**Kick-off: pneumatic frame clamp**

Customers who weld two channel halves into a vehicle frame need a stationary, air-driven clamp. Its two opposed jaws press the halves together and centre them; the work is free to slide on its rests. We expect 300 a year. Aim for a works cost of €2,500 each and no more than €8,000 of dedicated tooling.

**Performance**
- Grip of 18 kN or more at 0.5 MPa. Work and pads together measure 302.5 ±1.25 mm across.
- Each jaw retreats at least 20 mm, measured at the middle of the pad.
- Closes within 1.5 s and uses at most 10 litres of free air a cycle.
- Never locks itself shut. The cell traps the air if the supply fails. A pad stuck by spatter must be pulled off with at least 800 N.

**What it meets**
- Pads of up to 5 kg, each on two M14 bolts 86 mm apart. The pad centre is 385.5 mm above the bed, adjustable by ±5 mm.
- Bed: four M16 bolts, 398 x 65 mm apart, and four 8 mm dowels, 410 x 102 mm apart.
- Some stations hold it by a side (four M14, 87 x 118.5 mm apart) or carry tooling on top (four M10, 78 x 100 mm apart).
- Two 8 mm air tubes and two M8 three-pole, 24 V leads, all at one end.
- Signals for "open" and "gripped". "Gripped" stays off when there is no work.

**Room, open or shut**
- From the middle: 360 mm toward the connections and 290 mm the other way.
- 200 mm wide, 460 mm high, 60 kg.

**Duty**
- Two cycles a minute over two shifts, among weld spatter and welding fields. No greasing.

Processes and suppliers are open.

The designer's answer:

**18 kN on work that varies**

The grip must hold over 2.5 mm of work width, with bending and play on top. I allow 0.9 mm of jaw gap for those, an estimate to be tested. Each jaw therefore needs a long, nearly level stretch of high force, after a fast approach of some 20 mm.

A cylinder behind each jaw needs 18,000 / 0.5 = 36,000 mm², a 214 mm bore. That is wider than the whole 200 mm envelope, so the force has to be multiplied.

**One cylinder and a cam with two slopes**

One upright cylinder pushes two rollers down between the tails of two arms. This also makes both jaws move alike. A 100 mm bore gives 0.5 × 7,854 = 3,927 N.

Toggle links are the usual multiplier. About 60 mm of link fits between the axis and a tail. It reaches rated force roughly 10.6° before dead centre, which leaves 60 × (1 − cos 10.6°) = 1 mm of tail travel. The work's spread alone needs 1.25 × 217/114 = 2.4 mm. A toggle can also lock.

A single wedge slope of 9° would need about 240 mm of stroke for 20 mm at the jaw. So each cam has two slopes: a 33° flank for the approach and a 9° ramp, 18 mm long, for the grip. Total stroke is 82.5 mm. A 9.5° ramp would grip with only 17.3 kN when the pad is set 5 mm high. A 32.5° flank would leave a retreat of 19.9 mm from the widest work with the pad 5 mm low.

At the stop each roller presses with 1,963 / sin 9° = 12.5 kN before friction, on a 226 mm lever. The jaw centre is 114 mm above the pivot, so the ideal grip is 24.9 kN. At the ramp's top it is 21.1 kN. Seals, rollers and bushes take about a tenth, which leaves some 19.0 to 22.2 kN. An 80 mm bore would need a ramp of about 6°, where friction takes a larger share.

The ramp covers 3.2 mm of jaw gap, of which I count on 3.0 mm. With jaw faces 300 mm apart when shut, work from 300.9 to 303.9 mm gets the rated grip.

**Opening**

The rollers roll back up the ramp when the air is released, so nothing locks. The weight of jaw and hood then swings the arm open. Springs would take grip away.

Weight won't free a stuck pad, so each tail has a forked horn over the yoke. The piston rises with 3,574 N, half for each arm. Even at the yoke's outermost edge, 61 mm from the pivot, that gives 1,787 × 61/114 = 0.96 kN at the jaw.

**Arms, pivots and rollers**

Jaw and roller both push the arm outward, so after friction a pivot carries 22.2 + 11.5 = 33.7 kN. Two PTFE-lined flanged bushes, 50 mm inside, bear on 20 mm each: 33,700 / (2 × 50 × 20) = 17 MPa. They run dry on a fixed, hardened C45 shaft.

The rollers are sealed needle track rollers, 47 mm across. Each bears 11.5 to 12.5 kN of its 42 kN static rating. On 23 mm of track the contact pressure is 0.418 × √(12,500 × 210,000 / (23 × 23.5)) = 920 MPa. The arms are therefore 42CrMo4 with an induction-hardened, ground cam.

**Keeping side load off the rod**

If one jaw touches first, the yoke is pushed sideways until the work slides. Bronze shoes on the yoke take this in the grooves of two hardened rails. The shoes are oil-filled and have 0.1 mm of play across the groove. The rails, not the 30 mm rod, then take the sideways push.

**Plates for the frame**

A cast frame needs a pattern and still needs every bore machined, which strains the tooling limit. A welded one moves in the heat. I screw two 14 mm side plates of 6061 to a base, a cylinder plate and a top plate. In steel the side plates alone would add about 12 kg and take the clamp past 60 kg.

Dowels set the positions. Of each pair, one meets a round hole and the other a slot pointing at it, so their spacing may scatter.

The barrel stands between cylinder plate and top plate, drawn together by four M12 x 150 bolts. Its wall is 5.3 mm at the thinnest, under the sensor slots, and the hoop stress there is 0.5 × 100/10.6 = 4.7 MPa. A rubber bumper ends the opening stroke. A hardened stop on a 1 mm shim ends the closing stroke and sets the shut position.

**Spatter, air and signals**

Lipped pivot seals would sit where spatter burns them. Overlapping sheet covers shield the pivots instead, and a hood moves with each arm.

Lines need length: unions and plugs sit in a bracket 300 mm from the middle. That end reaches 324 mm with the jaws open, too far for the other side. So the other end is short, 255 mm open.

Both tubes and both leads lie on the fixed frame beside the arms. None crosses a joint. Closing in 1 s moves 0.65 l/s through a 5 mm orifice at 33 m/s, which is modest.

Two weld-proof sensors in the barrel's slots read a ring magnet on the piston. "Gripped" is taught to be on from 1 to 18 mm off the stop. With no work the piston runs through that window to the stop, and the signal is off once it rests there.

**Processes at 300 a year**

- Side plates are laser-cut blanks, then milled. Base, top plate, cylinder plate, yoke, jaws, rails and shoes are milled.
- Arms are flame cut and milled all round; only the cam is hardened and ground.
- Shafts, pins, rod, piston, cylinder covers, stop and spacers are turned. Rod, shafts and pins are also ground.
- The barrel is extruded in 6063, then bored, hard anodised and honed. Its die is the one dedicated tool: sensor slots and port bosses run the full length and come with the profile.
- Covers are 1.2 mm DC01 and the port bracket is 3 mm, all laser cut, bent and powder coated. Press tools would break the tooling limit.
- Keepers are laser cut, corner nuts sawn, the bumper cut from sheet.

Bushes, rollers, seals, sensors, fittings and fasteners are bought. Cover screws clamp only thin sheet and stretch too little to stay tight, so they have a nylon locking patch.

**Stacking and service**

The frame lies on its rear plate. Its keepers are already on, and the shafts and rear spacers go in first. The cylinder, already built with its yoke and tested for leaks, is lowered until its dowels enter the plate. Arms drop onto the shafts, then come front spacers, front plate and front keepers. Lines follow, sensors are set between trial runs, and covers, hoods and jaws go on last. The bare arms can crush a hand, so the supply is shut off and both ends of the cylinder, where the cell can trap air, are vented before anyone reaches in to a sensor. The assembly and service instructions demand this, ahead of the first trial run.

The long lower covers slide off along the tubes and leads. A gap in each sensor slot lets a sensor out with the cylinder in place.

**Check against the brief**

- Grip 18 kN over 302.5 ±1.25 mm: 19.0 kN at the weakest point by estimate, with the pad at its nominal height, and 19.0 × 114/119 = 18.2 kN with the pad set 5 mm high. The margin is thin; to be tested. If measured friction takes over 11%, the ramp must be flatter still, and rollers, arms and pivots will then bear more.
- Retreat 20 mm: met with the pad at its nominal height, 23 mm at the pad's middle from fully shut and 21 mm from the widest work. If the pad is also set 5 mm low, 20.1 mm leaves only 0.1 mm for tolerances, which must be added up before release. The jaw's lower edge moves only 18 mm.
- Closing in 1.5 s: designed for 1 s; to be tested with the cell's valve.
- Air: met, 1.24 l swept × 5.9 = 7.3 l of 10 l, which leaves 2.7 l for filling the tubes.
- Never locks: expected from the ramp; release under full grip to be tested.
- Stuck pad, 800 N: 0.96 kN before seal friction, or 0.92 kN with the pad set 5 mm high; to be tested.
- Pads: met. The slots are 86 mm apart at 385.5 mm height and give an M14 bolt ±7 mm. 5 kg is small beside the grip.
- Bed, side and top patterns: met. The base takes M16 bolts at 398 x 65 mm and 8 mm dowels at 410 x 102 mm, the sides M14 at 87 x 118.5 mm, the top M10 at 78 x 100 mm.
- Connections at one end: met, two unions for 8 mm tube and two three-pole M8 plugs in one bracket.
- Signals: both provided, but with no work "gripped" comes on for a moment as the piston passes, closing and opening, which misses the target. Its sensor needs a switch-on delay longer than the slower pass, to be timed with the cell's valve; the signal then comes later by as much, and a weld-proof sensor with this delay is still to be found. Switching in welding fields is to be tested.
- Room: met, 324 of 360 mm and 255 of 290 mm open, 181 of 200 mm wide, 410.5 of 460 mm high.
- Mass 60 kg: about 50 kg, an estimate; to be weighed.
- Duty without greasing: no part needs regreasing; wear life to be tested, and so is how well the covers keep spatter out. Fatigue of arms and side plates at two full grips a minute isn't shown yet and has to be calculated before release.
- Cost and tooling: not costed. Plain plates, bent covers and a single die serve both, but release needs a costing against €2,500 and a price for the die against €8,000.

Accepted weak spots: the clamp needs air to hold, and work that can't slide is not centred. The pivots rely on sheet overlap alone. The base's dowel holes have walls of only 3.5 and 4.5 mm.

Open point, not yet in the model that follows:
- Delay in the "gripped" sensor: holds up release.

design.py (build123d, millimetres) builds the pieces and their assembly, and ends with product, the parts list, where each made piece names the folder of its shop programs. Its other words: bodies: what moves as one, the first standing still; joins: how the copies of a body hold; joints: a tree, each at 0 in the pose drawn; flexible: thin and springy; stops: copies that meet at the end of a range; followers: pushed along until they touch; cables: drawn only; order: each copy with the way it comes from, and how far; show: about six seconds of the product at work; yearly: how many are made in a year; spec: the ratings, loads, sizes and flows of such a product; drives: what moves each axis; tools: tool points with their payload. Part 1 of 2:

FILE: design.py
"""Pneumatic frame clamp: a 100 mm cylinder drives two rollers between cams on the tails of two arms, and their jaws grip with 18 kN or more."""
from math import acos, atan2, cos, degrees, hypot, pi, radians, sin, tan

from build123d import *

PITCH = {3: 0.5, 5: 0.8, 6: 1, 8: 1.25, 10: 1.5, 12: 1.75, 14: 2}  # ISO 261 coarse threads
CLEAR = {5: 5.5, 6: 6.6, 8: 9, 10: 11, 12: 13}  # ISO 273 clearance holes
lead = 0.5  # chamfer on mouths and edges
bush_press = 0.06  # by which a bought bush is larger than its H7 seat


def pair(x, y):
    return [(-x, y), (x, y)]


def four(x, y):
    return pair(x, -y) + pair(x, y)[::-1]


# Axes
pivot_x, pivot_z = 125, 271.5
bore, stroke, air_mpa, peak_grip_n = 100, 82.5, 0.5, 22300
# Each cam has a steep flank that brings the jaw in, then a flat ramp that grips: 19.0 kN at its top and 22.2 kN at the stop, with friction.
# Spring and play take 0.9 of the jaw gap, so work from 0.9 to 3.9 wider than the shut gap gets 18 kN or more: the pads are shimmed to 2.5, for +-1.4 of work.
# The clamp centres the work, which must be free to slide. The ramps don't lock: the clamp needs air to hold, and always opens.
yoke_z, roller_x, roller_d = 55, 45, 47  # with the jaws shut
ramp_angle, ramp_l, ramp_run_on, cam_r, flank_angle = 9, 18, 8, 40, 33  # angles from the upright
# An arm opens by the weight of jaw and hood. If it sticks, or the clamp lies on its side, the rising yoke lifts it by its horn, with 0.9 kN or more at the jaw.
horn_play, horn_t, horn_xs, horn_r = 1, 11, (19, 77), 3  # over the yoke, with the jaws open
horn_gap, horn_floor, horn_ys = 26, -36, (-140, -100)  # the roller passes between the horn's two prongs; from the pivot
lug_gap, lug_ys, lug_r = 0.5, (42, 50), 3  # a lug meets the top plate if a shut jaw is pushed further in by hand

# Side plates
inner_y, plate_t, plate_h, stem_x = 71, 14, 334, 112.5
outer_y = inner_y + plate_t
ear_x, ear_z, ear_bevel, haunch, haunch_r = 195, 222, 34, 22, 10  # the strap round a pivot is 45 wide
shaft_d, dowel_d, dowel_seat = 50, 12, 11.98
# Of each pair of dowels, the first stands in an H7 hole and the second in a slot that points at the first, so their distance may scatter.
dowel_float = 2  # by which a slot is longer than its dowel is thick
low_heads = {12: (18, 7, 8), 10: (16, 6, 7)}  # DIN 7984: head, its height, key
sinks = {12: (20, 7.5), 10: (17.5, 6.5)}  # their counterbores
frame_screw_l, frame_thread = 25, 22.5
top_screws, mid_screws = pair(26, 323), pair(34.5, 181)
foot_z, foot_recess = 10.5, (22, 8.5)
foot_screws, foot_dowels = pair(26, foot_z) + pair(87.5, foot_z), pair(50, foot_z)
foot_dowel_l, foot_dowel_in, foot_dowel_hole = 20, 11, 13
peg_d, peg_l, peg_in, peg_seat, peg_hole = 8, 20, 12, 7.98, 14  # the small dowels of cylinder and shoes
mid_pegs, top_pegs = pair(18, mid_screws[0][1]), [(0, top_screws[0][1])]  # they put the cylinder in line with the rails
peg_socket = 9.5  # the upper socket is an upright slot, for the barrel's length
rail_screws, rail_dowels = [(0, 65), (0, 127.5)], [(0, 40), (0, 152.5)]
mount_x = 43.5
side_mounts, side_dowels = pair(mount_x, 164.5) + pair(mount_x, 283), pair(mount_x, 258.5)  # M14 and 12 H7 for the fixture
cover_bolt_x, panel_bolt_zs, lower_bolt_z = 87, (196, 323), 46.5
cover_bolts = [spot for z in (lower_bolt_z, *panel_bolt_zs) for spot in pair(cover_bolt_x, z)]
keeper_w, keeper_h, keeper_t, keeper_r, keeper_from, keeper_pitch = 31, 68, 3.04, 0.8, 13.8, 37.5
keeper_head, keeper_hole, keeper_holes = 16, 12, [(0, s * keeper_pitch / 2) for s in (-1, 1)]
keeper_x = pivot_x + keeper_from + 0.3 + keeper_w / 2
keeper_screws = [spot for _, z in keeper_holes for spot in pair(keeper_x, pivot_z + z)]
side_threads = [(side_mounts, 14, lead), (rail_screws, 12, lead), (keeper_screws, 8, 1.3), (cover_bolts, 6, lead)]  # places, size, chamfer
bracket_y, bracket_screw_zs, bracket_thread = 79, (230, 243), 12

# Base, top plate and cylinder plate
base_x, base_t, base_floor, base_rim = 224, 20, 16, 10
recess_x, recess_r = 105, 10
base_bolt_d, base_bolts = 17.5, four(199, 32.5)  # for M16
base_pin_d, base_pins, base_taps = 8, four(205, 51), four(190, 51)
top_z, top_t = 335.5, 22
ties, tie_sink, tie_l = four(56, 57), (20, 12.5), 150
top_taps, top_thread, top_pins, top_pin = four(39, 50), 12, pair(37, 0), (10, 12)
mid_x, mid_t, mount_relief = 68, 20, (14, 15, 1.5)  # the relief lets the lower M14 screws pass: width, length, depth
mid_z = mid_screws[0][1] + mid_t / 2

rail_w, rail_h, rail_t, rail_from, rail_to, rail_dowel_l, rail_head, rail_sink = 52, 21, 12, 24.5, 169, 24, 26.9, 27.5  # rail_t is its floor
way_w, way_r = 32, 0.8  # the groove in which a shoe runs
shoe_w, shoe_h, shoe_t, shoe_y, shoe_edge, shoe_pegs = way_w - 0.1, 38, 9.2, 49.5, 1.2, [(0, -10), (0, 10)]
stop_d, stop_h, stop_pilot, stop_sink, shim_t = 40, 15, (20, 5), (17.5, 10.5), 1

barrel_od, barrel_l, barrel_mouth = 112, top_z - top_t - mid_z, 0.8
boss_x, boss_w, port_y, port_from_end, orifice, orifice_depth = 62, 22, 36, 11.5, 5, 32
port_d, port_pitch, port_core, port_thread, port_drilled = 16.66, 1.337, 15, 10, 13  # G3/8 to ISO 228
ports = [(port_y, barrel_l - port_from_end), (-port_y, port_from_end)]  # clamp, release
track_x, track_w, track_floor, track_y, track_slot, track_mouth, track_lip = 50, 16, 43, 39, 8.4, 6.4, 2.5  # toward -x, one on each side of the arm
track_gap_z, track_gap = 71.5, (32, 10)  # here the lips are cut away, so that a switch comes out with the cylinder shut
flange_d, head_flange, head_spigot, rod_flange, rod_spigot = 108, 2, 8.5, 3, 7
slip, cord, o_groove, o_depth, o_from_flange = 0.05, 2, 2.65, 1.6, 2
bumper_d, bumper_hole, bumper_t, bumper_seat = 50, 24, 5, 3.5
gland_d, gland_hole, gland_l, rod_d, rod_play, rod_hole = 48, 49, 17, 30, 0.08, 30.6
rod_bush, rod_groove, scraper_groove = (34, 10), (36.2, 4, -8.5), (38, 4, -15)  # outside, length, (lower edge)
scraper_mouth = 35  # a lip of this bore shuts the scraper in
piston_d, piston_t, piston_z, piston_step = 99.6, 22, 199, (94, 3)
band_groove, seal_groove, magnet = (96, 5, 4.5), (93.8, 4, 11), (80, 96, 4.5)  # grooves: root, width, lower edge; magnet: bore, outside, depth of its seat
magnet_seat, seal_cord, spanner_holes, spanner_hole = magnet[0] - 0.1, 3.53, pair(32, 0), (6, 6)
stud_d, stud_pitch, stud_l, stud_tip, relief = 16, 1.5, 21, 1.2, (13.6, 3.15)
stud_gland = relief[0] + 2 * o_depth  # an O-ring in the stud's relief seals the piston's thread
rod_af, rod_flat, rod_lead = 27, 14, (0.8, 1.5)  # the lead takes the rod through its seals
yoke_half, yoke_neck, yoke_r, fork_x, fork_play = shoe_h / 2, 30, 7, 16, 0.2
rod_l = piston_z - yoke_z - yoke_half

pin_d, pin_play, set_screw_l = 20, 0.04, 6
roller_w, roller_track, roller_washer, roller_race = 25, 24, (37, 2.5), 31  # NATV 20: over all, outer ring, side washers, needles
arm_t, side_play = 50, 0.2
ring_y, ring_groove, pin_y = arm_t / 2 + 0.1, (19, 1.3), 29  # DIN 471 for a 20 shaft

# Arms and jaws, measured from the pivot: x outward, y up
hub_r, bush_d, bush_l, bush_flange, spacer_d = 42, 55, 25, (65, 2.5), 62
bush_r = 2.5  # largest radius under the flange of an ISO 3547 bush, which the chamfers of the hub clear
spacer_l = inner_y - arm_t / 2 - bush_flange[1] - side_play
pivot_spacer_sizes = (shaft_d + 0.2, spacer_d, spacer_l)
shaft_proud, shaft_play, shaft_centre = 2, 0.04, 4.5
jaw_x, jaw_y, jaw_l, jaw_w, jaw_h = 25, 89, 68, 122, 50
slot_y, slot = 43, (28, 16)
jaw_recess, jaw_recess_r = (55, 35, 2), 2.5
jaw_screw_x, jaw_sink = 43, (15, 15)
tip_x, tip_w, tip_y, tip_play, tip_relief, socket_relief = 31, 42, 113, 0.1, 10, 5
neck_y, neck_r = 82.5, 10
shoulder_x, shoulder_top, shoulder_bottom = 104, 84, 68.5
throat, tail_back, nape_x = [(75, 50.5), (hub_r, 0)], [(30, -55), (14, -150)], -6.5
heel_x, heel_r, toe_r, hollow_r = -20, 15, 2, 19
hood_bolt_y, hood_bolt_z, hood_thread, tip_thread = 16, 348.5, 9, 18

# Sheet covers; each end is drawn toward +x, the long one and the short one
sheet, bend_r = 1.21, 1
bend_o, cover_y = bend_r + sheet, outer_y + sheet
cover_in, cover_r, seam, seam_z, bolt_slot = 79.5, 2, 0.4, 177.5, 7
cover_end = {"long": 309.5, "short": 238}
end_top = {"long": 258, "short": 280}  # the long halves slide off under the roof's lip, along the tubes and leads
lower_z, leg_x, leg_z = 59, 124, 9.5
line_y, union_z, plug_z, line_hole = 25, 222, 204.5, 14.5
end_bolt_y, end_bolt_z, nut_block = 80.5, 191.5, (12, 9.525, 15.875)
window_x, window_zs = 172, (234, 308.5)
ledge_z, ledge_x, ledge_y = plate_h + 0.5 + sheet, 170, 55
top_bolt, clinch_hole = (91.5, 64), 8.75
roof_x, roof_z, roof_nose, roof_lap, roof_slot = 176, 333, {"long": 274, "short": 300}, 12, (228, 27)
roof_hem, lip_l, lip_angle = {"long": 262.5, "short": 270}, 5, 55
slit = (3, 1.2, 9)  # from the roof's nose, width, length
deck_z, deck_in, deck_corner, deck_notch, upstand_x, upstand_z = ledge_z + sheet, inner_y + 0.5, 70, 130, 173, 349
shield_in, shield_out, shield_y, shield_z, neck_gap = 68, 171, 50, 343, 26.5
flap_x, flap_l, flap_angle = 133.5, 9, 49
hood_in, hood_y, hood_z, hood_lip, hood_lap = 174, 90.4, 356, 5, 12.5
hood_step, skirt_y = pivot_x + shoulder_x + sheet, hood_y - sheet
hood_wall_y = skirt_y - sheet - 0.3
hood_nose, hood_knee, hood_slope = {"long": 319.5, "short": 243}, {"long": 338.5, "short": 340.5}, {"long": 15.5, "short": 0}
skirt_z = {"long": 273, "short": 286}
bracket_x, bracket_t, bracket_r, bracket_leg_y, bracket_zs, union_d, plug_d = 300, 3.04, 2.5, 67.5, (194, 250), 16, 8  # x of the web's inner face
tube_d, lead_d, switch_l, switch_screw_at, switch_zs = 8, 3.4, 30, 10, (228, 297)  # middles of the switches: gripped, open


def turned(profile):
    """Revolves a half section, given as (radius, height), about Z."""
    with BuildSketch(Plane.XZ) as half:
        Polygon(*profile, align=None)
    revolve(half.sketch, Axis.Z)


def hole(spots, d, depth=None, on=Plane.XY, mouth=lead):
    """Holes with a chamfered mouth, sunk from a plane."""
    with Locations(on), Locations(*spots):
        Hole(d / 2, depth)
        Cone(d / 2, d / 2 + mouth, mouth, align=(Align.CENTER, Align.CENTER, Align.MAX), mode=Mode.SUBTRACT)


def dowel_slot(spot, d, depth, on, turn=0):
    """A slot with a chamfered mouth, which holds a dowel across and leaves it free along."""
    with BuildSketch(on) as outline:
        with Locations(spot):
            SlotOverall(d + dowel_float, d, rotation=turn)
    extrude(outline.sketch, -depth, mode=Mode.SUBTRACT)
    chamfer(edges(Select.LAST).group_by(Axis(on.origin, on.z_dir))[-1], lead)


def tapped(spots, d, depth, on=Plane.XY):
    """Blind threads; the core hole goes three pitches further."""
    hole(spots, d, depth, on)
    with Locations(on), Locations(*spots):
        Hole((d - PITCH[d]) / 2, depth + 3 * PITCH[d])


def sunk(spots, d, sink, on):
    """Counterbored clearance holes for screws of size d."""
    with Locations(on), Locations(*spots):
        CounterBoreHole(CLEAR[d] / 2, sink[0] / 2, sink[1])


def flanks():
    """Both faces of a cross member that meet the side plates."""
    return [Plane(origin=(0, s * inner_y, 0), x_dir=(-s, 0, 0), z_dir=(0, s, 0)) for s in (-1, 1)]


def underside(z):
    return Plane(origin=(0, 0, z), x_dir=(1, 0, 0), z_dir=(0, 0, -1))


# ---------------------------------------------------------------- frame

def side_outline():
    half = [(stem_x, 0), (stem_x, ear_z - haunch), (stem_x + haunch, ear_z), (ear_x, ear_z), (ear_x, plate_h - ear_bevel), (ear_x - ear_bevel, plate_h)]
    with BuildSketch() as outline:
        Polygon(*half, *[(-x, y) for x, y in half[::-1]], align=None)
        fillet([v for v in outline.vertices() if 0 < v.Y <= ear_z and abs(v.X) < ear_x], haunch_r)
    return outline.sketch


def make_side_plate():
    """Lies on its inner face; y is the height."""
    face = Plane.XY.offset(plate_t)
    with BuildPart() as plate:
        extrude(side_outline(), plate_t)
        chamfer(plate.edges().group_by(Axis.Z)[-1], lead)
        hole(pair(pivot_x, pivot_z), shaft_d, on=face)
        hole(side_dowels, dowel_d, on=face)
        hole(foot_dowels + rail_dowels, dowel_seat, on=face)
        sunk(top_screws, 12, sinks[12], face)
        sunk(mid_screws, 10, sinks[10], face)
        with BuildSketch(face):
            with Locations(*[(x, 0) for x, _ in foot_screws]):
                SlotCenterToCenter(2 * foot_z, foot_recess[0], rotation=90)
        extrude(amount=-foot_recess[1], mode=Mode.SUBTRACT)
        with Locations(*foot_screws):
            Hole(CLEAR[12] / 2)
        for spots, d, mouth in side_threads:
            hole(spots, d, on=face, mouth=mouth)
        first, second, upper = [(x, -z) for x, z in mid_pegs + top_pegs]  # sockets for the cylinder's dowels
        hole([first], peg_d, peg_socket, underside(0))
        dowel_slot(second, peg_d, peg_socket, underside(0))
        dowel_slot(upper, peg_d, peg_socket, underside(0), turn=90)
        for s in (-1, 1):  # for the port bracket
            end = Plane(origin=(s * ear_x, 0, bracket_y - inner_y), x_dir=(0, 1, 0), z_dir=(s, 0, 0))
            tapped([(z, 0) for z in bracket_screw_zs], 5, bracket_thread, end)
    return plate.part


def make_base():
    floor = Plane.XY.offset(base_floor)
    with BuildPart() as base:
        with BuildSketch():
            Rectangle(2 * base_x, 2 * inner_y)
        extrude(amount=base_t)
        with BuildSketch(floor):
            with Locations(*pair(base_x, 0)):
                RectangleRounded(2 * (base_x - recess_x), 2 * (inner_y - base_rim), recess_r)
        extrude(amount=base_t, mode=Mode.SUBTRACT)
        for spots, d in ((base_bolts, base_bolt_d), (base_pins, base_pin_d), (base_taps, 8)):
            hole(spots, d, on=floor)
        hole([(0, 0)], stop_pilot[0], stop_pilot[1], Plane.XY.offset(base_t))  # seat of the stop
        Hole(10 / 2)
        for flank in flanks():
            tapped(foot_screws, 12, frame_thread, flank)
            hole(foot_dowels[:1], dowel_d, foot_dowel_hole, flank)
            dowel_slot(foot_dowels[1], dowel_d, foot_dowel_hole, flank)
    return base.part


def make_top_plate():
    """Its top is z = 0."""
    with BuildPart() as plate:
        with BuildSketch():
            Rectangle(2 * inner_y, 2 * inner_y)
        extrude(amount=-top_t)
        chamfer(plate.edges().group_by(Axis.Z)[-1], lead)
        sunk(ties, 12, tie_sink, Plane.XY)
        tapped(top_taps, 10, top_thread)
        hole(top_pins, *top_pin)
        hole([(0, 0)], flange_d, head_flange, underside(-top_t))  # seat of the head cover
        for flank in flanks():
            tapped([(x, z - top_z) for x, z in top_screws], 12, frame_thread, flank)
            hole([(x, z - top_z) for x, z in top_pegs], peg_seat, peg_hole, flank)
    return plate.part


def make_cylinder_plate():
    with BuildPart() as plate:
        with BuildSketch():
            Rectangle(2 * mid_x, 2 * inner_y)
        extrude(amount=-mid_t)
        hole([(0, 0)], flange_d, rod_flange)
        hole([(0, 0)], gland_hole, on=Plane.XY.offset(-rod_flange))
        hole(ties, 12)
        for flank in flanks():
            tapped([(x, z - mid_z) for x, z in mid_screws], 10, frame_thread, flank)
            hole([(x, z - mid_z) for x, z in mid_pegs], peg_seat, peg_hole, flank)
        with BuildSketch(Plane.XY.offset(-mid_t)):
            with Locations(*four(mount_x, inner_y)):
                SlotCenterToCenter(2 * mount_relief[1], mount_relief[0], rotation=90)
        extrude(amount=mount_relief[2], mode=Mode.SUBTRACT)
    return plate.part


def make_guide_rail():
    """Lies on its back; y is the height."""
    floor = Plane.XY.offset(rail_t)
    with BuildPart() as rail:
        with BuildSketch(Plane.XZ.offset(-rail_to)):
            Rectangle(rail_w, rail_h, align=(Align.CENTER, Align.MIN))
            with Locations((0, rail_t)):
                RectangleRounded(way_w, rail_h, way_r, align=(Align.CENTER, Align.MIN), mode=Mode.SUBTRACT)
        extrude(amount=rail_to - rail_from)
        chamfer(rail.edges().group_by(Axis.Z)[-1].filter_by(Axis.Y), lead)
        hole(rail_dowels[:1], dowel_d, on=floor)
        dowel_slot(rail_dowels[1], dowel_d, rail_t, floor, turn=90)
        hole(rail_screws, CLEAR[12], on=floor, mouth=(rail_sink - CLEAR[12]) / 2)
    return rail.part


def make_closing_stop():
    r, p = stop_d / 2, (stop_pilot[0] - slip) / 2
    with BuildPart() as stop:
        turned([(0, -stop_pilot[1]), (p - lead, -stop_pilot[1]), (p, lead - stop_pilot[1]), (p, 0), (r, 0), (r, stop_h - 1), (r - 1, stop_h), (0, stop_h)])
        sunk([(0, 0)], 10, stop_sink, Plane.XY.offset(stop_h))
    return stop.part


def make_pivot_shaft():
    r, half = (shaft_d - shaft_play) / 2, outer_y + shaft_proud
    tip = shaft_centre / 2 / tan(radians(30))
    end = [(0, half - tip), (shaft_centre / 2, half), (r - lead, half), (r, half - lead)]
    with BuildPart() as shaft:
        turned([(x, -z) for x, z in end] + end[::-1])
        with Locations(*[(keeper_from + r, 0, s * half) for s in (-1, 1)]):  # notches for the keepers
            Box(2 * r, shaft_d, 2 * shaft_proud, mode=Mode.SUBTRACT)
    return shaft.part


def make_keeper():
    with BuildPart() as keeper:
        with BuildSketch():
            RectangleRounded(keeper_w, keeper_h, keeper_r)
        extrude(amount=keeper_t)
        hole(keeper_holes, keeper_hole, on=Plane.XY.offset(keeper_t), mouth=(keeper_head - keeper_hole) / 2)
    return keeper.part


def sleeve(inside, outside, length, edge=0.0):
    a, b = inside / 2, outside / 2
    with BuildPart() as ring:
        turned([(a, 0), (b, 0), (b, length), (a, length)])
        if edge:
            chamfer(ring.edges().filter_by(GeomType.CIRCLE), edge)
    return ring.part


def make_pivot_spacer():
    return sleeve(*pivot_spacer_sizes, lead)


# ---------------------------------------------------------------- cylinder

def barrel_outline():
    with BuildSketch() as outline:
        Circle(barrel_od / 2)
        with Locations(*[(0, y) for y, _ in ports]):
            Rectangle(boss_x, boss_w, align=(Align.MIN, Align.CENTER))
        with Locations((0, -track_y), (0, track_y)):
            Rectangle(track_x, track_w, align=(Align.MAX, Align.CENTER))
        with Locations((-track_floor, -track_y), (-track_floor, track_y)):  # T-slots for the switches
            Rectangle(track_x - track_lip - track_floor, track_slot, align=(Align.MAX, Align.CENTER), mode=Mode.SUBTRACT)
            Rectangle(track_x, track_mouth, align=(Align.MAX, Align.CENTER), mode=Mode.SUBTRACT)
        corners = [(boss_x, y + s * boss_w / 2) for y, _ in ports for s in (-1, 1)] + [(-track_x, y + s * track_w / 2) for y in (-track_y, track_y) for s in (-1, 1)]
        fillet([outline.vertices().sort_by_distance(spot)[0] for spot in corners], 1)
    return outline.sketch


def make_barrel():
    face = Plane.YZ.offset(boss_x)
    with BuildPart() as barrel:
        extrude(barrel_outline(), barrel_l)
        for end in (Plane.XY.offset(barrel_l), underside(0)):
            hole([(0, 0)], bore, barrel_l, end, mouth=barrel_mouth)
        hole(ports, port_d, port_thread, face, mouth=0.3)
        with Locations(face), Locations(*ports):
            Hole(port_core / 2, port_drilled)
            Hole(orifice / 2, orifice_depth)
        with BuildSketch(Plane.YZ.offset(-track_x)):
            with Locations(*pair(track_y, track_gap_z)):
                SlotCenterToCenter(*track_gap, rotation=90)
        extrude(amount=track_lip, mode=Mode.SUBTRACT)
    return barrel.part


def spigot(flange, length):
    """Outside of a cover, from the back of its flange to its face in the bore."""
    f, r = (flange_d - slip) / 2, (bore - slip) / 2
    a, b, root = o_from_flange, o_from_flange + o_groove, bore / 2 - o_depth
    return [(f - lead, -flange), (f, lead - flange), (f, 0), (r, 0), (r, a), (root, a), (root, b), (r, b), (r, length - lead), (r - lead, length)]


def make_head_cover():
    with BuildPart() as cover:
        turned([(0, -head_flange), *spigot(head_flange, head_spigot), (0, head_spigot)])
        hole([(0, 0)], bumper_d, bumper_seat, Plane.XY.offset(head_spigot))
    return cover.part


def make_bumper():
    return sleeve(bumper_hole, bumper_d - 0.4, bumper_t)


def make_rod_cover():
    g = gland_d / 2
    with BuildPart() as cover:
        turned([(0, -gland_l), (g - lead, -gland_l), (g, lead - gland_l), (g, -rod_flange), *spigot(rod_flange, rod_spigot), (0, rod_spigot)])
        Hole(rod_hole / 2)
        hole([(0, 0)], *rod_bush, Plane.XY.offset(rod_spigot))
        hole([(0, 0)], scraper_mouth, gland_l + scraper_groove[2], underside(-gland_l))
        for d, width, z in (rod_groove, scraper_groove):
            with Locations((0, 0, z)):
                Cylinder(d / 2, width, align=(Align.CENTER, Align.CENTER, Align.MIN), mode=Mode.SUBTRACT)
    return cover.part


def make_piston():
    r, top = piston_d / 2, piston_t - magnet[2]
    grooves = [p for d, w, z in (band_groove, seal_groove) for p in ((r, z), (d / 2, z), (d / 2, z + w), (r, z + w))]
    with BuildPart() as piston:
        turned([(0, 0), (piston_step[0] / 2, 0), (piston_step[0] / 2, piston_step[1]), (r - lead, piston_step[1]), (r, piston_step[1] + lead), *grooves,
                (r, top - lead), (r - lead, top), (magnet_seat / 2, top), (magnet_seat / 2, piston_t - lead), (magnet_seat / 2 - lead, piston_t), (0, piston_t)])
        Hole(stud_d / 2)
        hole([(0, 0)], stud_gland, relief[1], underside(0))
        with Locations(Plane.XY.offset(piston_t)), Locations(*spanner_holes):
            Hole(spanner_hole[0] / 2, spanner_hole[1])
    return piston.part


def stud(z):
    """An M16 x 1.5 stud with its relief, standing on a shoulder at z."""
    return [(relief[0] / 2, z), (relief[0] / 2, z + relief[1]), (stud_d / 2, z + relief[1]), (stud_d / 2, z + stud_l - stud_tip), (stud_d / 2 - stud_tip, z + stud_l), (0, z + stud_l)]


def make_piston_rod():
    r = (rod_d - rod_play) / 2
    with BuildPart() as rod:
        turned([*[(x, -z) for x, z in stud(0)[::-1]], (r - lead, 0), (r, lead), (r, rod_l - rod_lead[1]), (r - rod_lead[0], rod_l), *stud(rod_l)])
        with Locations(*pair(rod_af / 2 + r, 0)):  # spanner flats
            Box(2 * r, rod_d, 2 * rod_flat, mode=Mode.SUBTRACT)
    return rod.part


# ---------------------------------------------------------------- yoke

def yoke_plan():
    """A cross: a fork for a roller at each end, and a neck toward each rail."""
    with BuildSketch() as plan:
        Rectangle(2 * (roller_x + yoke_half), arm_t)
        Rectangle(yoke_neck, 2 * shoe_y)
        with Locations(*pair(fork_x + roller_d, 0)):
            RectangleRounded(2 * roller_d, roller_w + fork_play, yoke_r, mode=Mode.SUBTRACT)
        fillet([plan.vertices().sort_by_distance(spot)[0] for spot in four(yoke_neck / 2, arm_t / 2)], yoke_r)
    return plan.sketch


def make_yoke():
    with BuildPart() as yoke:
        extrude(yoke_plan(), yoke_half, both=True)
        with BuildSketch(Plane.XZ):
            SlotCenterToCenter(2 * roller_x, 2 * yoke_half)
        extrude(amount=shoe_y, both=True, mode=Mode.INTERSECT)
        hole([(0, 0)], stud_d, on=Plane.XY.offset(yoke_half))
        for s in (-1, 1):
            hole(pair(roller_x, 0), pin_d, arm_t / 2, Plane(origin=(0, s * arm_t / 2, 0), x_dir=(-s, 0, 0), z_dir=(0, s, 0)))
            hole(shoe_pegs, peg_seat, peg_hole, Plane(origin=(0, s * shoe_y, 0), x_dir=(-s, 0, 0), z_dir=(0, s, 0)))
        with Locations(Plane.XY.offset(yoke_half)), Locations(*pin_screws):
            Hole(6 / 2, yoke_half)
    return yoke.part


pin_screws = pair(roller_x, -(arm_t + roller_w) / 4)


def make_yoke_pin():
    r, root = (pin_d - pin_play) / 2, ring_groove[0] / 2
    half = [(r, ring_y), (root, ring_y), (root, ring_y + ring_groove[1]), (r, ring_y + ring_groove[1]), (r, pin_y - lead), (r - lead, pin_y), (0, pin_y)]
    with BuildPart() as pin:
        turned([(x, -z) for x, z in half[::-1]] + half)
    return pin.part


def make_guide_shoe():
    """Oil-filled bronze, which needs no grease. It sits on two dowels of the yoke, and the floor of the rail's groove keeps it on."""
    with BuildPart() as shoe:
        with BuildSketch():
            Rectangle(shoe_w, shoe_h)
        extrude(amount=shoe_t)
        chamfer(shoe.edges().group_by(Axis.Z)[-1], shoe_edge)
        hole(shoe_pegs[:1], peg_d, on=underside(0))
        dowel_slot(shoe_pegs[1], peg_d, shoe_t, underside(0), turn=90)
    return shoe.part


# ---------------------------------------------------------------- arms

def toward(point, angle, length):
    """So far on from the point, at an angle outward from the upright."""
    return (point[0] + length * sin(radians(angle)), point[1] + length * cos(radians(angle)))


def as_shut(x, z):
    """Where a point of the open arm lies in its outline."""
    return tuple(Vector(x - pivot_x, z - pivot_z).rotate(Axis.Z, swing))[:2]


roller_shut, roller_open = ((roller_x - pivot_x, yoke_z + rise - pivot_z) for rise in (0, stroke))
cam_shut = toward(roller_shut, ramp_angle + 90, roller_d / 2)  # where the roller bears at the stop
cam_toe = toward(cam_shut, ramp_angle, -ramp_run_on)
cam_knee = toward(cam_shut, ramp_angle, ramp_l + cam_r * tan(radians(flank_angle - ramp_angle) / 2))
flank_from_pivot = cam_knee[0] * cos(radians(flank_angle)) - cam_knee[1] * sin(radians(flank_angle)) - roller_d / 2
swing = -degrees(acos(flank_from_pivot / hypot(*roller_open)) + atan2(roller_open[1], roller_open[0])) - flank_angle  # 12 degrees
horn_z = yoke_z + stroke + yoke_half + horn_play
knee_z = pivot_z + Vector(cam_knee).rotate(Axis.Z, -swing).Y  # with the jaws open
cam_hollow = toward(cam_knee, flank_angle, (horn_z - knee_z) / cos(radians(flank_angle + swing)))


def arm_outline():
    neck, nape, heel, relief_from = (tip_x, neck_y), (nape_x, lug_ys[1]), (heel_x, cam_toe[1]), (tip_x + tip_w, jaw_y - 1)
    relief_to = (relief_from[0] + 2 * tip_relief, relief_from[1])
    horn_tip, horn_root = [as_shut(horn_xs[0], z) for z in (horn_z, horn_z + horn_t)], as_shut(horn_xs[1], horn_z + horn_t)
    lug = [(inner_y + lug_gap - pivot_x, y) for y in lug_ys]
    with BuildSketch() as outline:
        with BuildLine():
            Polyline(nape, neck, (tip_x, tip_y), (tip_x + tip_w, tip_y), relief_from)
            RadiusArc(relief_from, relief_to, -tip_relief)
            Polyline(relief_to, (shoulder_x, shoulder_top), (shoulder_x, shoulder_bottom), *throat, *tail_back, heel,
                     cam_toe, cam_knee, cam_hollow, *horn_tip, horn_root, *lug, nape)
        make_face()
        corner = lambda *spots: [outline.vertices().sort_by_distance(spot)[0] for spot in spots]
        for spots, r in (([neck, horn_root], neck_r), (throat + tail_back, hub_r), ([heel], heel_r), ([cam_toe], toe_r), ([cam_knee], cam_r),
                         ([cam_hollow, nape], hollow_r), (horn_tip, horn_r), (lug, lug_r)):
            fillet(corner(*spots), r)
        chamfer(corner((tip_x, tip_y), (tip_x + tip_w, tip_y)), 1)
    return outline.sketch


def make_arm():
    """About its pivot, which is Z."""
    face = Plane.XY.offset(arm_t / 2)
    with BuildPart() as arm:
        extrude(arm_outline(), arm_t / 2, both=True)
        for side in (face, underside(-arm_t / 2)):
            hole([(0, 0)], bush_d, arm_t, side, mouth=bush_r)
        with BuildSketch(Plane.YZ.offset(horn_floor)):
            with Locations((horn_ys[0], 0)):
                Rectangle(horn_ys[1] - horn_ys[0], horn_gap, align=(Align.MIN, Align.CENTER))
        extrude(amount=-pivot_x, mode=Mode.SUBTRACT)
        tapped([(0, jaw_screw_x)], 8, tip_thread, Plane.ZX.offset(tip_y))
        tapped([(hood_bolt_z - pivot_z, s * hood_bolt_y) for s in (-1, 1)], 6, hood_thread, Plane.YZ.offset(shoulder_x))
    return arm.part


socket_x, socket_depth = tip_x + tip_w / 2 - jaw_x, tip_y - jaw_y


def socket_outline():
    with BuildSketch() as outline:
        with Locations((socket_x, 0)):
            Rectangle(tip_w + tip_play, arm_t + tip_play)
            with Locations(*four((tip_w + tip_play) / 2 - socket_relief, (arm_t + tip_play) / 2)):
                Circle(socket_relief)
    return outline.sketch


def make_jaw():
    """Its gripping face is x = 0, its underside z = 0."""
    with BuildPart() as jaw:
        Box(jaw_l, jaw_w, jaw_h, align=(Align.MIN, Align.CENTER, Align.MIN))
        extrude(socket_outline(), socket_depth, mode=Mode.SUBTRACT)  # takes the arm's tip
        chamfer(jaw.faces().sort_by(Axis.Z)[0].inner_wires()[0].edges(), lead)
        with BuildSketch(Plane.YZ):
            with Locations(*pair(slot_y, jaw_h / 2)):
                SlotOverall(*slot, rotation=90)
        extrude(amount=jaw_l, mode=Mode.SUBTRACT)
        for s in (-1, 1):
            with BuildSketch(Plane.XZ.offset(s * jaw_w / 2)):
                with Locations((jaw_l / 2, jaw_h / 2)):
                    RectangleRounded(*jaw_recess[:2], jaw_recess_r)
            extrude(amount=-s * jaw_recess[2], mode=Mode.SUBTRACT)
        sunk([(jaw_screw_x - jaw_x, 0)], 8, jaw_sink, Plane.XY.offset(jaw_h))
    return jaw.part


# ---------------------------------------------------------------- sheet covers

def wall(plane, *corners, rounds=()):
    """A flat of the sheet, standing on the plane's positive side."""
    with BuildSketch() as flat:
        Polygon(*corners, align=None)
        if rounds:
            fillet([flat.vertices().sort_by_distance(spot)[0] for spot in rounds], cover_r)
    extrude(plane * flat.sketch, sheet, dir=plane.z_dir)


def flange(plane, a, b, angle, length):
    """Bends the sheet along a-b, toward the plane's normal if the angle is positive, and runs it on straight.
    The parent lies to the left of a-b. Gives the new flat's plane: x away from the bend, y from a to b."""
    start, end = plane.from_local_coords(a), plane.from_local_coords(b)
    along, width = (end - start).normalized(), (end - start).length
    edge = Plane(origin=start, x_dir=along.cross(plane.z_dir), z_dir=plane.z_dir)
    axis = Axis(start + plane.z_dir * (bend_o if angle > 0 else -bend_r), along * (-1 if angle > 0 else 1))
    section = Face(Wire.make_polygon([start, end, end + plane.z_dir * sheet, start + plane.z_dir * sheet]))
    revolve(section, axis, abs(angle))
    beyond = Plane(Vertex(0, 0, 0).moved(edge.location).rotate(axis, abs(angle)).center(), edge.x_dir.rotate(Axis((0, 0, 0), axis.direction), abs(angle)),
                   edge.z_dir.rotate(Axis((0, 0, 0), axis.direction), abs(angle)))
    wall(beyond, (0, 0), (length, 0), (length, width), (0, width))
    return beyond


def setback(angle, outside=True):
    return (bend_o if outside else bend_r) * tan(radians(angle / 2))


def notch(plane, spots, length, width, turn=0):
    """Slots through the sheet on that plane, rounded at the spots and running toward -x."""
    with BuildSketch() as slots:
        with Locations(*[Location(spot, turn) for spot in spots]), Locations((-length / 2, 0)):
            SlotCenterToCenter(length, width)
    extrude(plane * slots.sketch, 2 * sheet, both=True, mode=Mode.SUBTRACT)


def pierce(plane, spots, d):
    with Locations(plane), Locations(*spots):
        Hole(d / 2, 2 * sheet)


def lower_cover(end, mirrored):
    """The side under the seam and half of the end wall, which rises past it; drawn at -y."""
    side, tangent, top = Plane.XZ.offset(outer_y), cover_end[end] - bend_o, seam_z - seam / 2
    edge_y = cover_y - bend_o
    with BuildPart() as cover:
        wall(side, (cover_in, leg_z), (leg_x, leg_z), (leg_x, lower_z), (tangent, lower_z), (tangent, top), (cover_in, top), rounds=[(cover_in, leg_z), (cover_in, top)])
        notch(side, [(cover_bolt_x, lower_bolt_z)], 20, bolt_slot)
        gable = flange(side, (tangent, lower_z), (tangent, top), -90, edge_y - seam / 2)
        wall(gable, (0.4, 0), (edge_y - seam / 2, 0), (edge_y - seam / 2, end_top[end] - lower_z), (0.4, end_top[end] - lower_z))
        notch(gable, [(edge_y - end_bolt_y, end_bolt_z - lower_z)], 20, CLEAR[6])
        if end == "long":  # ways for the tubes and leads
            pierce(gable, [(edge_y - line_y, z - lower_z) for z in (union_z, plug_z)], line_hole)
        if mirrored:
            mirror(about=Plane.XZ, mode=Mode.REPLACE)
    return cover.part


def roof_angle(end):
    return degrees(atan2(roof_z - roof_nose[end], roof_end(end) - roof_x))


def roof_end(end):
    return cover_end[end] + 0.3 + sheet


def side_panel(end, mirrored):
    """The side above the seam, with its window round the pivot and a ledge over the side plate; drawn at -y."""
    side, out, bottom, top = Plane.XZ.offset(outer_y), cover_end[end] - sheet - 0.3, seam_z + seam / 2, ledge_z - bend_o
    eaves = lambda x: (x, roof_z - (x - roof_x) * tan(radians(roof_angle(end))))
    with BuildPart() as panel:
        wall(side, (cover_in, bottom), (out, bottom), eaves(out), eaves(roof_x), (ledge_x + 2, roof_z), (ledge_x + 2, top - 1), (ledge_x, top - 1), (ledge_x, top), (cover_in, top),
             (cover_in, window_zs[1]), (window_x, window_zs[1]), (window_x, window_zs[0]), (cover_in, window_zs[0]),
             rounds=[(cover_in, z) for z in (bottom, *window_zs)])
        notch(side, [(cover_bolt_x, z) for z in panel_bolt_zs], 20, bolt_slot)
        if end == "long":
            foot = Vector(eaves(out - slit[0] + 2)) + Vector(0, -slit[2] - 2).rotate(Axis.Z, -roof_angle(end))
            notch(side, [(foot.X, foot.Y)], 2 * slit[2], slit[1], -90 - roof_angle(end))
        ledge = flange(side, (ledge_x, top), (cover_in, top), -90, cover_y - bend_o - ledge_y)
        pierce(ledge, [(cover_y - bend_o - top_bolt[1], ledge_x - top_bolt[0])], clinch_hole)
        if mirrored:
            mirror(about=Plane.XZ, mode=Mode.REPLACE)
    return panel.part


def sloping(x, z, angle):
    """The underside of a sheet whose top passes through (x, z) and falls toward +x."""
    return Plane(origin=(x, 0, z), x_dir=(cos(radians(angle)), 0, -sin(radians(angle))), z_dir=(sin(radians(angle)), 0, cos(radians(angle)))).offset(-sheet)


def roof(end):
    """The fixed roof under the hood, slotted for the arm; only its nose and lip are in sight."""
    angle = roof_angle(end)
    top, half = sloping(roof_x, roof_z, angle), outer_y - bend_o
    length = (roof_end(end) - roof_x) / cos(radians(angle)) - setback(90 - angle)
    slot_l, lap_from, lap_to = (roof_slot[0] - roof_x) / cos(radians(angle)), 10, length - 22
    drop = roof_nose[end] - roof_hem[end] - setback(90 - angle) - setback(lip_angle, False) * (end == "long")
    edge = [(0, roof_slot[1]), (0, half - 2), (lap_from, half - 2), (lap_from, half), (lap_to, half), (lap_to, half - 2), (lap_to + 4, half - 2), (lap_to + 4, outer_y - 0.3), (length, outer_y - 0.3)]
    with BuildPart() as sheet_part:
        wall(top, *[(x, -y) for x, y in edge], *edge[::-1], (slot_l, roof_slot[1]), (slot_l, -roof_slot[1]), rounds=[(slot_l, s * roof_slot[1]) for s in (-1, 1)])
        flange(top, (lap_from, -half), (lap_to, -half), -90, roof_lap - bend_o)
        flange(top, (lap_to, half), (lap_from, half), -90, roof_lap - bend_o)
        nose = flange(top, (length, 0.3 - outer_y), (length, outer_y - 0.3), angle - 90, drop)
        if end == "long":
            flange(nose, (drop, 0), (drop, 2 * (outer_y - 0.3)), lip_angle, lip_l - setback(lip_angle, False))
    return sheet_part.part


def make_corner_nut():
    """Its face toward the end wall is x = 0, its welded face y = 0."""
    with BuildPart() as block:
        Box(*nut_block, align=(Align.MAX, Align.MIN, Align.CENTER))
        with Locations(Plane.YZ), Locations((outer_y - end_bolt_y, 0)):
            Hole(6 / 2)
    return block.part


def make_top_cover():
    deck, tangent = Plane.XY.offset(ledge_z), upstand_x - bend_o
    edge = [(deck_in, deck_corner), (cover_in, outer_y), (tangent, outer_y), (tangent, neck_gap), (deck_notch, neck_gap)]
    with BuildPart() as cover:
        wall(deck, *[(x, -y) for x, y in edge], *edge[::-1], rounds=[(deck_notch, s * neck_gap) for s in (-1, 1)])
        for a, b in ((-outer_y, -neck_gap), (neck_gap, outer_y)):
            flange(deck, (tangent, a), (tangent, b), 90, upstand_z - ledge_z - bend_o)
        pierce(deck, [(top_bolt[0], s * top_bolt[1]) for s in (-1, 1)], CLEAR[6])
    return cover.part


def make_shield():
    """A low box over the hub, with a flap that leans toward the arm's neck."""
    top, x, y, flap_y = Plane.XY.offset(shield_z - sheet), shield_in + bend_o, shield_y - bend_o, neck_gap - 1.5
    edge = [(x, y), (shield_out, y), (shield_out, neck_gap), (flap_x - 1, neck_gap), (flap_x - 1, flap_y), (flap_x, flap_y)]
    leg = shield_z - deck_z - bend_o
    with BuildPart() as shield:
        wall(top, *[(u, -v) for u, v in edge], *edge[::-1])
        flange(top, (x + 0.5, -y), (shield_out, -y), -90, leg)
        flange(top, (shield_out, y), (x + 0.5, y), -90, leg)
        flange(top, (x, y - 0.5), (x, 0.5 - y), -90, leg + 0.8)
        flange(top, (flap_x, -flap_y), (flap_x, flap_y), flap_angle, flap_l)
    return shield.part


def hood(end):
    """The top of the cover that swings with the arm: a slope, a step bolted to the shoulder, and a wing on each side of the neck."""
    angle, half, w = hood_slope[end], hood_y - bend_o, hood_wall_y
    top, start = sloping(hood_step, hood_knee[end], angle), setback(90 - angle, False)
    length = (hood_nose[end] - hood_step) / cos(radians(angle)) - setback(90 - angle)
    rise, wing_l, lap = hood_z - hood_knee[end] - start - bend_o, hood_step - hood_in - 2 * bend_o, hood_lap - bend_o
    with BuildPart() as cover:
        wall(top, (start, -half), (length, -half), (length, half), (start, half))
        flange(top, (start + 0.5, -half), (length - 0.5, -half), -90, lap)
        flange(top, (length - 0.5, half), (start + 0.5, half), -90, lap)
        flange(top, (length, -w), (length, w), angle - 90, hood_lap - setback(90 - angle))
        step = flange(top, (start, w), (start, -w), 90 - angle, rise)
        pierce(step, [(hood_bolt_z - hood_knee[end] - start, w + s * hood_bolt_y) for s in (-1, 1)], CLEAR[6])
        wing_w, spare = w - neck_gap, half - w
        for first, a in ((True, 0), (False, w + neck_gap)):
            wing = flange(step, (rise, a), (rise, a + wing_w), -90, wing_l)
            flange(wing, (wing_l, 0), (wing_l, wing_w), -90, hood_lip - bend_o)
            y0, y1 = (0, -spare) if first else (wing_w, wing_w + spare)
            wall(wing, (0.5, y0), (wing_l - 0.5, y0), (wing_l - 0.5, y1), (0.5, y1))
            ends = [(0.5, y1), (wing_l - 0.5, y1)]
            flange(wing, *(ends if first else ends[::-1]), -90, lap)
    return cover.part


def skirt(end):
    """The hood's two sides and its end, in one strip."""
    gable, y = Plane.YZ.offset(hood_nose[end] - 2 * sheet), skirt_y - bend_o
    tangent = hood_nose[end] - sheet - bend_o
    under = lambda x: hood_knee[end] - (x - hood_step) * tan(radians(hood_slope[end])) - 2.6
    bottom, top, knee = skirt_z[end], under(hood_nose[end]), hood_step - 1
    edge = [(tangent, bottom), (tangent, top), (tangent - 2, top), (knee, under(knee)), (knee, hood_z - 2.6), (hood_in + 0.5, hood_z - 2.6), (hood_in + 0.5, bottom)]
    with BuildPart() as strip:
        wall(gable, (-y, bottom), (y, bottom), (y, top), (-y, top))
        flange(gable, (y, bottom), (y, top), -90, 2)
        flange(gable, (-y, top), (-y, bottom), -90, 2)
        for offset_y in (skirt_y - sheet, -skirt_y):
            wall(Plane.XZ.offset(offset_y), *edge)
    return strip.part


def make_port_bracket():
    """A hat that stands on the side plates' ears and holds the unions and plugs in the holes of the end wall."""
    t, y, foot, (bottom, top) = bracket_t, bracket_leg_y, outer_y - 0.5, bracket_zs
    outside = [(bracket_x + t, y), (ear_x + t, y), (ear_x + t, foot)]
    inside = [(ear_x, foot), (ear_x, y - t), (bracket_x, y - t)]
    with BuildPart() as bracket:
        with BuildSketch(Plane.XY.offset(bottom)) as hat:
            Polygon(*outside, *inside, *[(u, -v) for u, v in (outside + inside)[::-1]], align=None)
            for spots, r in (((outside[0], inside[1]), bracket_r + t), ((outside[1], inside[2]), bracket_r)):
                fillet([hat.vertices().sort_by_distance((u, s * v))[0] for u, v in spots for s in (-1, 1)], r)
        extrude(amount=top - bottom)
        for x, spots, d in ((bracket_x, pair(line_y, union_z), union_d + 0.3), (bracket_x, pair(line_y, plug_z), plug_d + 0.3),
                            (ear_x, [spot for z in bracket_screw_zs for spot in pair(bracket_y, z)], CLEAR[5])):
            with Locations(Plane.YZ.offset(x + t)), Locations(*spots):
                Hole(d / 2, t)
    return bracket.part


def make_long_lower_cover_front():
    return lower_cover("long", False)


def make_long_lower_cover_rear():
    return lower_cover("long", True)


def make_short_lower_cover_front():
    return lower_cover("short", True)


def make_short_lower_cover_rear():
    return lower_cover("short", False)


def make_long_side_panel_front():
    return side_panel("long", False)


def make_long_side_panel_rear():
    return side_panel("long", True)


def make_short_side_panel_front():
    return side_panel("short", True)


def make_short_side_panel_rear():
    return side_panel("short", False)


def make_long_roof():
    return roof("long")


def make_short_roof():
    return roof("short")


def make_long_hood():
    return hood("long")


def make_short_hood():
    return hood("short")


def make_long_skirt():
    return skirt("long")


def make_short_skirt():
    return skirt("short")


# ---------------------------------------------------------------- bought parts

def key_socket(z, key, depth):
    with BuildSketch(Plane.XY.offset(z)) as hexagon:
        RegularPolygon(key / 2, 6, major_radius=False)
    extrude(hexagon.sketch, -depth, mode=Mode.SUBTRACT)


def shank(d, length):
    return [(0, -length), (d / 2 - 0.6, -length), (d / 2, 0.6 - length)]


def cap_screw(d, length, head, high, key):
    with BuildPart() as screw:
        turned([*shank(d, length), (d / 2, 0), (head / 2, 0), (head / 2, high - d / 20), (head / 2 - d / 20, high), (0, high)])
        key_socket(high, key, 0.6 * high)
    return screw.part


def countersunk_screw(d, length, head, key):
    with BuildPart() as screw:
        turned([*shank(d, length), (d / 2, (d - head) / 2), (head / 2, 0), (0, 0)])
        key_socket(0, key, 0.4 * d)
    return screw.part


def hex_bolt(length):
    """ISO 4017, M6."""
    with BuildPart() as bolt:
        with BuildSketch():
            RegularPolygon(5, 6, major_radius=False, rotation=30)
        extrude(amount=4)
        with BuildSketch(Plane.XZ):
            Polygon((5, 4), (6, 4), (6, 3.4), align=None)
        revolve(axis=Axis.Z, mode=Mode.SUBTRACT)
        turned([*shank(6, length), (3, 0), (0, 0)])
    return bolt.part


def set_screw(d, length):
    with BuildPart() as screw:
        turned([(0, -length), (0.4 * d, -length), (d / 2, d / 10 - length), (d / 2, 0), (0, 0)])
        key_socket(0, d / 2, d / 2)
    return screw.part


def dowel(d, length):
    r, tip = d / 2, d / 10
    with BuildPart() as body:
        turned([(0, 0), (r - 0.5, 0), (r, tip), (r, length - tip), (r - 0.5, length), (0, length)])
    return body.part


def make_pivot_bush():
    """Its flange stands on z = 0."""
    a, b, f, t = shaft_d / 2, (bush_d + bush_press) / 2, bush_flange[0] / 2, bush_flange[1]
    with BuildPart() as bush:
        turned([(a, t - bush_l), (b - lead, t - bush_l), (b, t - bush_l + lead), (b, 0), (f, 0), (f, t), (a + 1, t), (a, t - 1)])
        fillet(bush.edges().filter_by(GeomType.CIRCLE).sort_by_distance((b, 0, 0))[0], bush_r)
    return bush.part


def make_roller():
    """The outer ring of a track roller."""
    half = [(roller_race / 2, roller_w / 2 - roller_washer[1]), (roller_washer[0] / 2, roller_w / 2 - roller_washer[1]), (roller_washer[0] / 2, roller_track / 2)]
    half = [(r + pin_play / 2, z - pin_play * (k < 2)) for k, (r, z) in enumerate(half)] + [(roller_d / 2 - lead, roller_track / 2), (roller_d / 2, roller_track / 2 - lead)]
    with BuildPart() as ring:
        turned(half + [(r, -z) for r, z in half[::-1]])
    return ring.part


def make_roller_race():
    """Its inner ring, with needles, seals and side washers."""
    inside = roller_w / 2 - roller_washer[1]
    half = [(pin_d / 2, roller_w / 2), (roller_washer[0] / 2, roller_w / 2), (roller_washer[0] / 2, inside), (roller_race / 2, inside)]
    with BuildPart() as ring:
        turned(half + [(r, -z) for r, z in half[::-1]])
    return ring.part


def make_clinch_nut():
    with BuildPart() as nut:
        turned([(3, -0.9), (clinch_hole / 2, -0.9), (clinch_hole / 2, 0), (5.5, 0), (5.5, 4), (3, 4)])
    return nut.part


def make_retaining_ring():
    """DIN 471, 20 x 1.2."""
    with BuildPart() as ring:
        with BuildSketch():
            with Locations((0.5, 0)):
                Circle(11.6)
            with Locations((-11, 3), (-11, -3)):
                Circle(2.1)
                Circle(1, mode=Mode.SUBTRACT)
            Circle(ring_groove[0] / 2, mode=Mode.SUBTRACT)
            with Locations((-11, 0)):
                Rectangle(10, 2, mode=Mode.SUBTRACT)
        extrude(amount=1.2)
    return ring.part


def o_ring(gland):
    """As fitted in a bore of that size."""
    with BuildPart() as ring:
        Torus(gland / 2 - o_depth / 2, cord / 2)
    return ring.part


def quad_ring(mean):
    """A four-lobed seal about its middle plane."""
    with BuildPart() as ring:
        with BuildSketch(Plane.XZ):
            with Locations((mean / 2, 0)):
                RectangleRounded(seal_cord, seal_cord, 0.7)
                with PolarLocations(seal_cord / 2 + 0.55, 4):
                    Circle(1, mode=Mode.SUBTRACT)
        revolve(axis=Axis.Z)
    return ring.part


def make_wear_band():
    with BuildPart() as band:
        add(sleeve(band_groove[0], bore - 0.06, band_groove[1] - 0.1))
        Box(bore, 2, bore, align=(Align.MAX, Align.CENTER, Align.CENTER), mode=Mode.SUBTRACT)
    return band.part


def make_scraper():
    """Its foot fills the groove; its lip reaches out through the mouth."""
    a, b, mouth, high = rod_d / 2, (scraper_groove[0] + 0.2) / 2, scraper_mouth / 2 - 0.2, scraper_groove[1] - 0.1
    with BuildPart() as ring:
        turned([(a - 0.3, -2.5), (a + 0.6, -2.5), (mouth, 0), (b, 0), (b, high), (a + 1, high), (a + 1, 0), (a - 0.3, -1.9)])
    return ring.part


fitting_l, elbow_at, elbow_arm, union_l = 18, 16, 20, (22, 7.5)
# Release rings and plugs stand 2 out of the end wall, where a finger reaches them
release_d, line_end = 13, cover_end["long"] + 2 - bracket_x


def hexagon(across, start, end):
    with BuildSketch(Plane.XY.offset(start)) as flats:
        RegularPolygon(across / 2, 6, major_radius=False)
    extrude(flats.sketch, end - start)

def push_in_fitting(elbow):
    """G3/8 for 8 mm tube, sealed under its hexagon; the elbow's mouth looks along -y."""
    with BuildPart() as fitting:
        turned([*shank(port_d, 8), (port_d / 2, 0), (7.5, 0), (7.5, elbow_at + 7.5 if elbow else fitting_l), (0, elbow_at + 7.5 if elbow else fitting_l)])
        hexagon(19, 0, 6)
        if elbow:
            with Locations(Plane.XZ.shift_origin((0, 0, elbow_at))):
                Cylinder(7, elbow_arm, align=(Align.CENTER, Align.CENTER, Align.MIN))
        with Locations(Plane.XZ.shift_origin((0, 0, elbow_at)).offset(elbow_arm) if elbow else Plane.XY.offset(fitting_l)):
            CounterBoreHole(3, tube_d / 2, 10, elbow_arm + 3 if elbow else fitting_l)
        Hole(3, elbow_at + 3)
    return fitting.part


def make_bulkhead_union():
    """M16 x 1 through the bracket, 8 mm tube at both ends."""
    with BuildPart() as union:
        turned([(0, line_end), (release_d / 2, line_end), (release_d / 2, union_l[1]), (union_d / 2, union_l[1]), (union_d / 2, 0), (7, 0), (7, -union_l[0]), (0, -union_l[0])])
        hexagon(19, -5, 0)
        with Locations(Plane.XY.offset(line_end), underside(-union_l[0])):
            CounterBoreHole(3, tube_d / 2, 15)
    return union.part


def make_panel_plug():
    """M8, three poles, keyed, to IEC 61076-2-104."""
    with BuildPart() as plug:
        turned([(0, -14), (3.5, -14), (3.5, 0), (plug_d / 2, 0), (plug_d / 2, line_end), (2.8, line_end), (2.8, 5), (0, 5)])
        hexagon(10, -4, 0)
        with Locations((1.7, 0, 5), (-1.7, 0, 5), (0, 1.7, 5)):
            Cylinder(0.5, 5.5, align=(Align.CENTER, Align.CENTER, Align.MIN))
    return plug.part


def lock_nut(d, across, high):
    with BuildPart() as nut:
        hexagon(across, 0, high)
        Hole(d / 2)
    return nut.part


switch_h = 12


def make_switch():
    """Slides in the barrel's T-slot; its set screw jacks the foot against the lips. Drawn with x out of the slot."""
    with BuildPart() as switch:
        with Locations((0.3, 0, 0)):
            Box(track_x - track_lip - track_floor - 0.3, track_slot - 0.4, switch_l, align=(Align.MIN, Align.CENTER, Align.CENTER))
            Box(switch_h - 0.3, track_mouth - 0.4, switch_l, align=(Align.MIN, Align.CENTER, Align.CENTER))
        with Locations(Plane.YZ.offset(switch_h)), Locations((0, switch_screw_at)):
            Hole(3 / 2)
    return switch.part


# ---------------------------------------------------------------- assembly

def facing(point, z, x=None):
    """A place at the point whose Z looks along z."""
    return Plane(origin=point, z_dir=z, x_dir=x or ((0, 1, 0) if z[0] else (1, 0, 0))).location


def round_z(*places):
    """The places, and the same turned half round the clamp's middle."""
    return [*places, *(Rot(0, 0, 180) * place for place in places)]


def on_sides(spots, y):
    """Places on the front plate and then on the rear one, looking outward."""
    return round_z(*[facing((x, -y, z), (0, -1, 0)) for x, z in spots])


def across(x, z, y, turn=0):
    """Places on a pin along Y, front then rear, looking outward."""
    return [facing((x, s * y, z), (0, s, 0), (cos(radians(turn)), 0, sin(radians(turn)))) for s in (-1, 1)]


hands = {"right": 1, "left": -1}
jaw_middles = [[s * (pivot_x + jaw_x), 0, pivot_z + jaw_y + jaw_h / 2] for s in hands.values()]

if __name__ == "__main__":
    side_plate, guide_rail, keeper, pivot_shaft, pivot_spacer = make_side_plate(), make_guide_rail(), make_keeper(), make_pivot_shaft(), make_pivot_spacer()
    guide_shoe, yoke_pin, arm, jaw = make_guide_shoe(), make_yoke_pin(), make_arm(), make_jaw()
    corner_nut, top_cover, shield, clinch_nut = make_corner_nut(), make_top_cover(), make_shield(), make_clinch_nut()
    frame_screw, mid_screw = (cap_screw(d, frame_screw_l, *low_heads[d]) for d in (12, 10))
    tie_bolt, jaw_screw, bracket_screw = cap_screw(12, tie_l, 18, 12, 10), cap_screw(8, 25, 13, 8, 6), cap_screw(5, 10, 8.5, 5, 4)
    rail_screw, keeper_screw = countersunk_screw(12, 25, rail_head, 8), countersunk_screw(8, 16, keeper_head, 5)
    cover_bolt, hood_bolt, pin_screw, switch_grub = hex_bolt(10), hex_bolt(8), set_screw(6, set_screw_l), set_screw(3, 10)
    foot_dowel, rail_dowel, peg = dowel(dowel_d, foot_dowel_l), dowel(dowel_d, rail_dowel_l), dowel(peg_d, peg_l)
    retaining_ring, cover_ring, roller, race, pivot_bush = make_retaining_ring(), o_ring(bore), make_roller(), make_roller_race(), make_pivot_bush()
    switch, union, plug, union_nut, plug_nut = make_switch(), make_bulkhead_union(), make_panel_plug(), lock_nut(union_d, 19, 4), lock_nut(plug_d, 10, 3)
    half_turn, ends = Rot(0, 0, 180), round_z(Location())
    pivots = round_z(facing((pivot_x, 0, pivot_z), (0, -1, 0)))
    axles = round_z(facing((roller_x, 0, yoke_z), (0, -1, 0)))
    switches = [Pos(-track_floor, s * track_y, z) * Rot(90 + s * 90, 0, 0) * half_turn for s, z in zip((1, -1), switch_zs)]
    through_web = lambda z, x: [facing((x, s * line_y, z), (1, 0, 0)) for s in (-1, 1)]
    end_bolts = lambda end: [facing((cover_end[end], s * end_bolt_y, end_bolt_z), (1, 0, 0)) for s in (-1, 1)]
    nut_blocks = lambda end: [Pos(cover_end[end] - sheet, s * outer_y, end_bolt_z) * Rot(90 + s * 90, 0, 0) for s in (-1, 1)]
    assembly = Compound(children=[
        Location() * make_base(),  # Base-1
        *[place * side_plate for place in on_sides([(0, 0)], inner_y)],  # Side plate
        Pos(0, 0, top_z) * make_top_plate(),  # Top plate-1
        Pos(0, 0, mid_z) * make_cylinder_plate(),  # Cylinder plate-1
        *[place * frame_screw for place in on_sides(foot_screws, outer_y - foot_recess[1])],  # Base screw
        *[place * frame_screw for place in on_sides(top_screws, outer_y - sinks[12][1])],  # Top screw
        *[place * mid_screw for place in on_sides(mid_screws, outer_y - sinks[10][1])],  # Middle screw
        *[place * foot_dowel for place in on_sides(foot_dowels, inner_y - foot_dowel_in)],  # Base dowel
        *[place * peg for place in on_sides(mid_pegs + top_pegs, inner_y - peg_in)],  # Cylinder dowel
        *[place * guide_rail for place in round_z(facing((0, -inner_y, 0), (0, 1, 0), (-1, 0, 0)))],  # Guide rail
        *[place * rail_dowel for place in on_sides(rail_dowels, outer_y - 0.2 - rail_dowel_l)],  # Rail dowel
        *[place * Rot(180, 0, 0) * rail_screw for place in on_sides(rail_screws, inner_y - rail_t + 0.3)],  # Rail screw
        Pos(0, 0, base_t) * sleeve(stop_pilot[0], 28, shim_t, 0.25),  # Shim-1
        Pos(0, 0, base_t + shim_t) * make_closing_stop(),  # Closing stop-1
        Pos(0, 0, base_t + shim_t + stop_h - stop_sink[1]) * cap_screw(10, 25, 16, 10, 8),  # Stop screw-1
        *[place * pivot_shaft for place in pivots],  # Pivot shaft
        *[end * place * pivot_spacer for end in ends for place in across(pivot_x, pivot_z, inner_y - spacer_l)],  # Pivot spacer
        *[place * keeper for place in on_sides(pair(keeper_x, pivot_z), outer_y)],  # Keeper
        *[place * keeper_screw for place in on_sides(keeper_screws, outer_y + keeper_t)],  # Keeper screw
        Pos(0, 0, mid_z) * make_barrel(),  # Barrel-1
        Pos(0, 0, mid_z) * make_rod_cover(),  # Rod cover-1
        underside(mid_z + barrel_l).location * make_head_cover(),  # Head cover-1
        Pos(0, 0, mid_z + barrel_l - head_spigot + bumper_seat - bumper_t) * make_bumper(),  # Bumper-1
        *[Pos(0, 0, mid_z + z) * cover_ring for z in (o_from_flange + o_groove / 2, barrel_l - o_from_flange - o_groove / 2)],  # Cover O-ring
        Pos(0, 0, mid_z + rod_spigot - rod_bush[1]) * sleeve(rod_d, rod_bush[0] + bush_press, rod_bush[1], 0.3),  # Rod bush-1
        Pos(0, 0, mid_z + rod_groove[2] + rod_groove[1] / 2) * quad_ring((rod_d + rod_groove[0]) / 2),  # Rod seal-1
        Pos(0, 0, mid_z + scraper_groove[2]) * make_scraper(),  # Scraper-1
        *[Pos(x, y, top_z - tie_sink[1]) * tie_bolt for x, y in ties],  # Tie bolt
        facing((boss_x, ports[0][0], mid_z + ports[0][1]), (1, 0, 0)) * push_in_fitting(True),  # Air elbow-1
        facing((boss_x, ports[1][0], mid_z + ports[1][1]), (1, 0, 0)) * push_in_fitting(False),  # Air fitting-1
        *[place * switch for place in switches],  # Cylinder switch
        *[place * facing((10, 0, switch_screw_at), (1, 0, 0)) * switch_grub for place in switches],  # Switch screw
        Pos(0, 0, piston_z) * make_piston(),  # Piston-1
        Pos(0, 0, piston_z + seal_groove[2] + seal_groove[1] / 2) * quad_ring((bore + seal_groove[0]) / 2),  # Piston seal-1
        Pos(0, 0, piston_z + band_groove[2] + 0.05) * make_wear_band(),  # Wear band-1
        Pos(0, 0, piston_z + piston_t - magnet[2]) * sleeve(*magnet[:2], magnet[2] - 0.5, 0.3),  # Magnet-1
        Pos(0, 0, piston_z + relief[1] / 2) * o_ring(stud_gland),  # Stud O-ring-1
        Pos(0, 0, yoke_z + yoke_half) * make_piston_rod(),  # Piston rod-1
        Pos(0, 0, yoke_z) * make_yoke(),  # Yoke-1
        *[place * yoke_pin for place in axles],  # Yoke pin
        *[place * race for place in axles],  # Roller race
        *[place * roller for place in axles],  # Roller
        *[place * peg for place in on_sides([(x, yoke_z + z) for x, z in shoe_pegs], shoe_y - peg_in)],  # Shoe dowel
        *[place * guide_shoe for place in across(0, yoke_z, shoe_y)],  # Guide shoe
        *[place * retaining_ring for hand in hands.values() for place in across(hand * roller_x, yoke_z, ring_y + 0.05, 90)],  # Retaining ring
        *[Pos(x, y, yoke_z + (pin_d - pin_play) / 2 + set_screw_l) * pin_screw for x, y in pin_screws],  # Pin screw
        *[place * arm for place in pivots],  # Arm
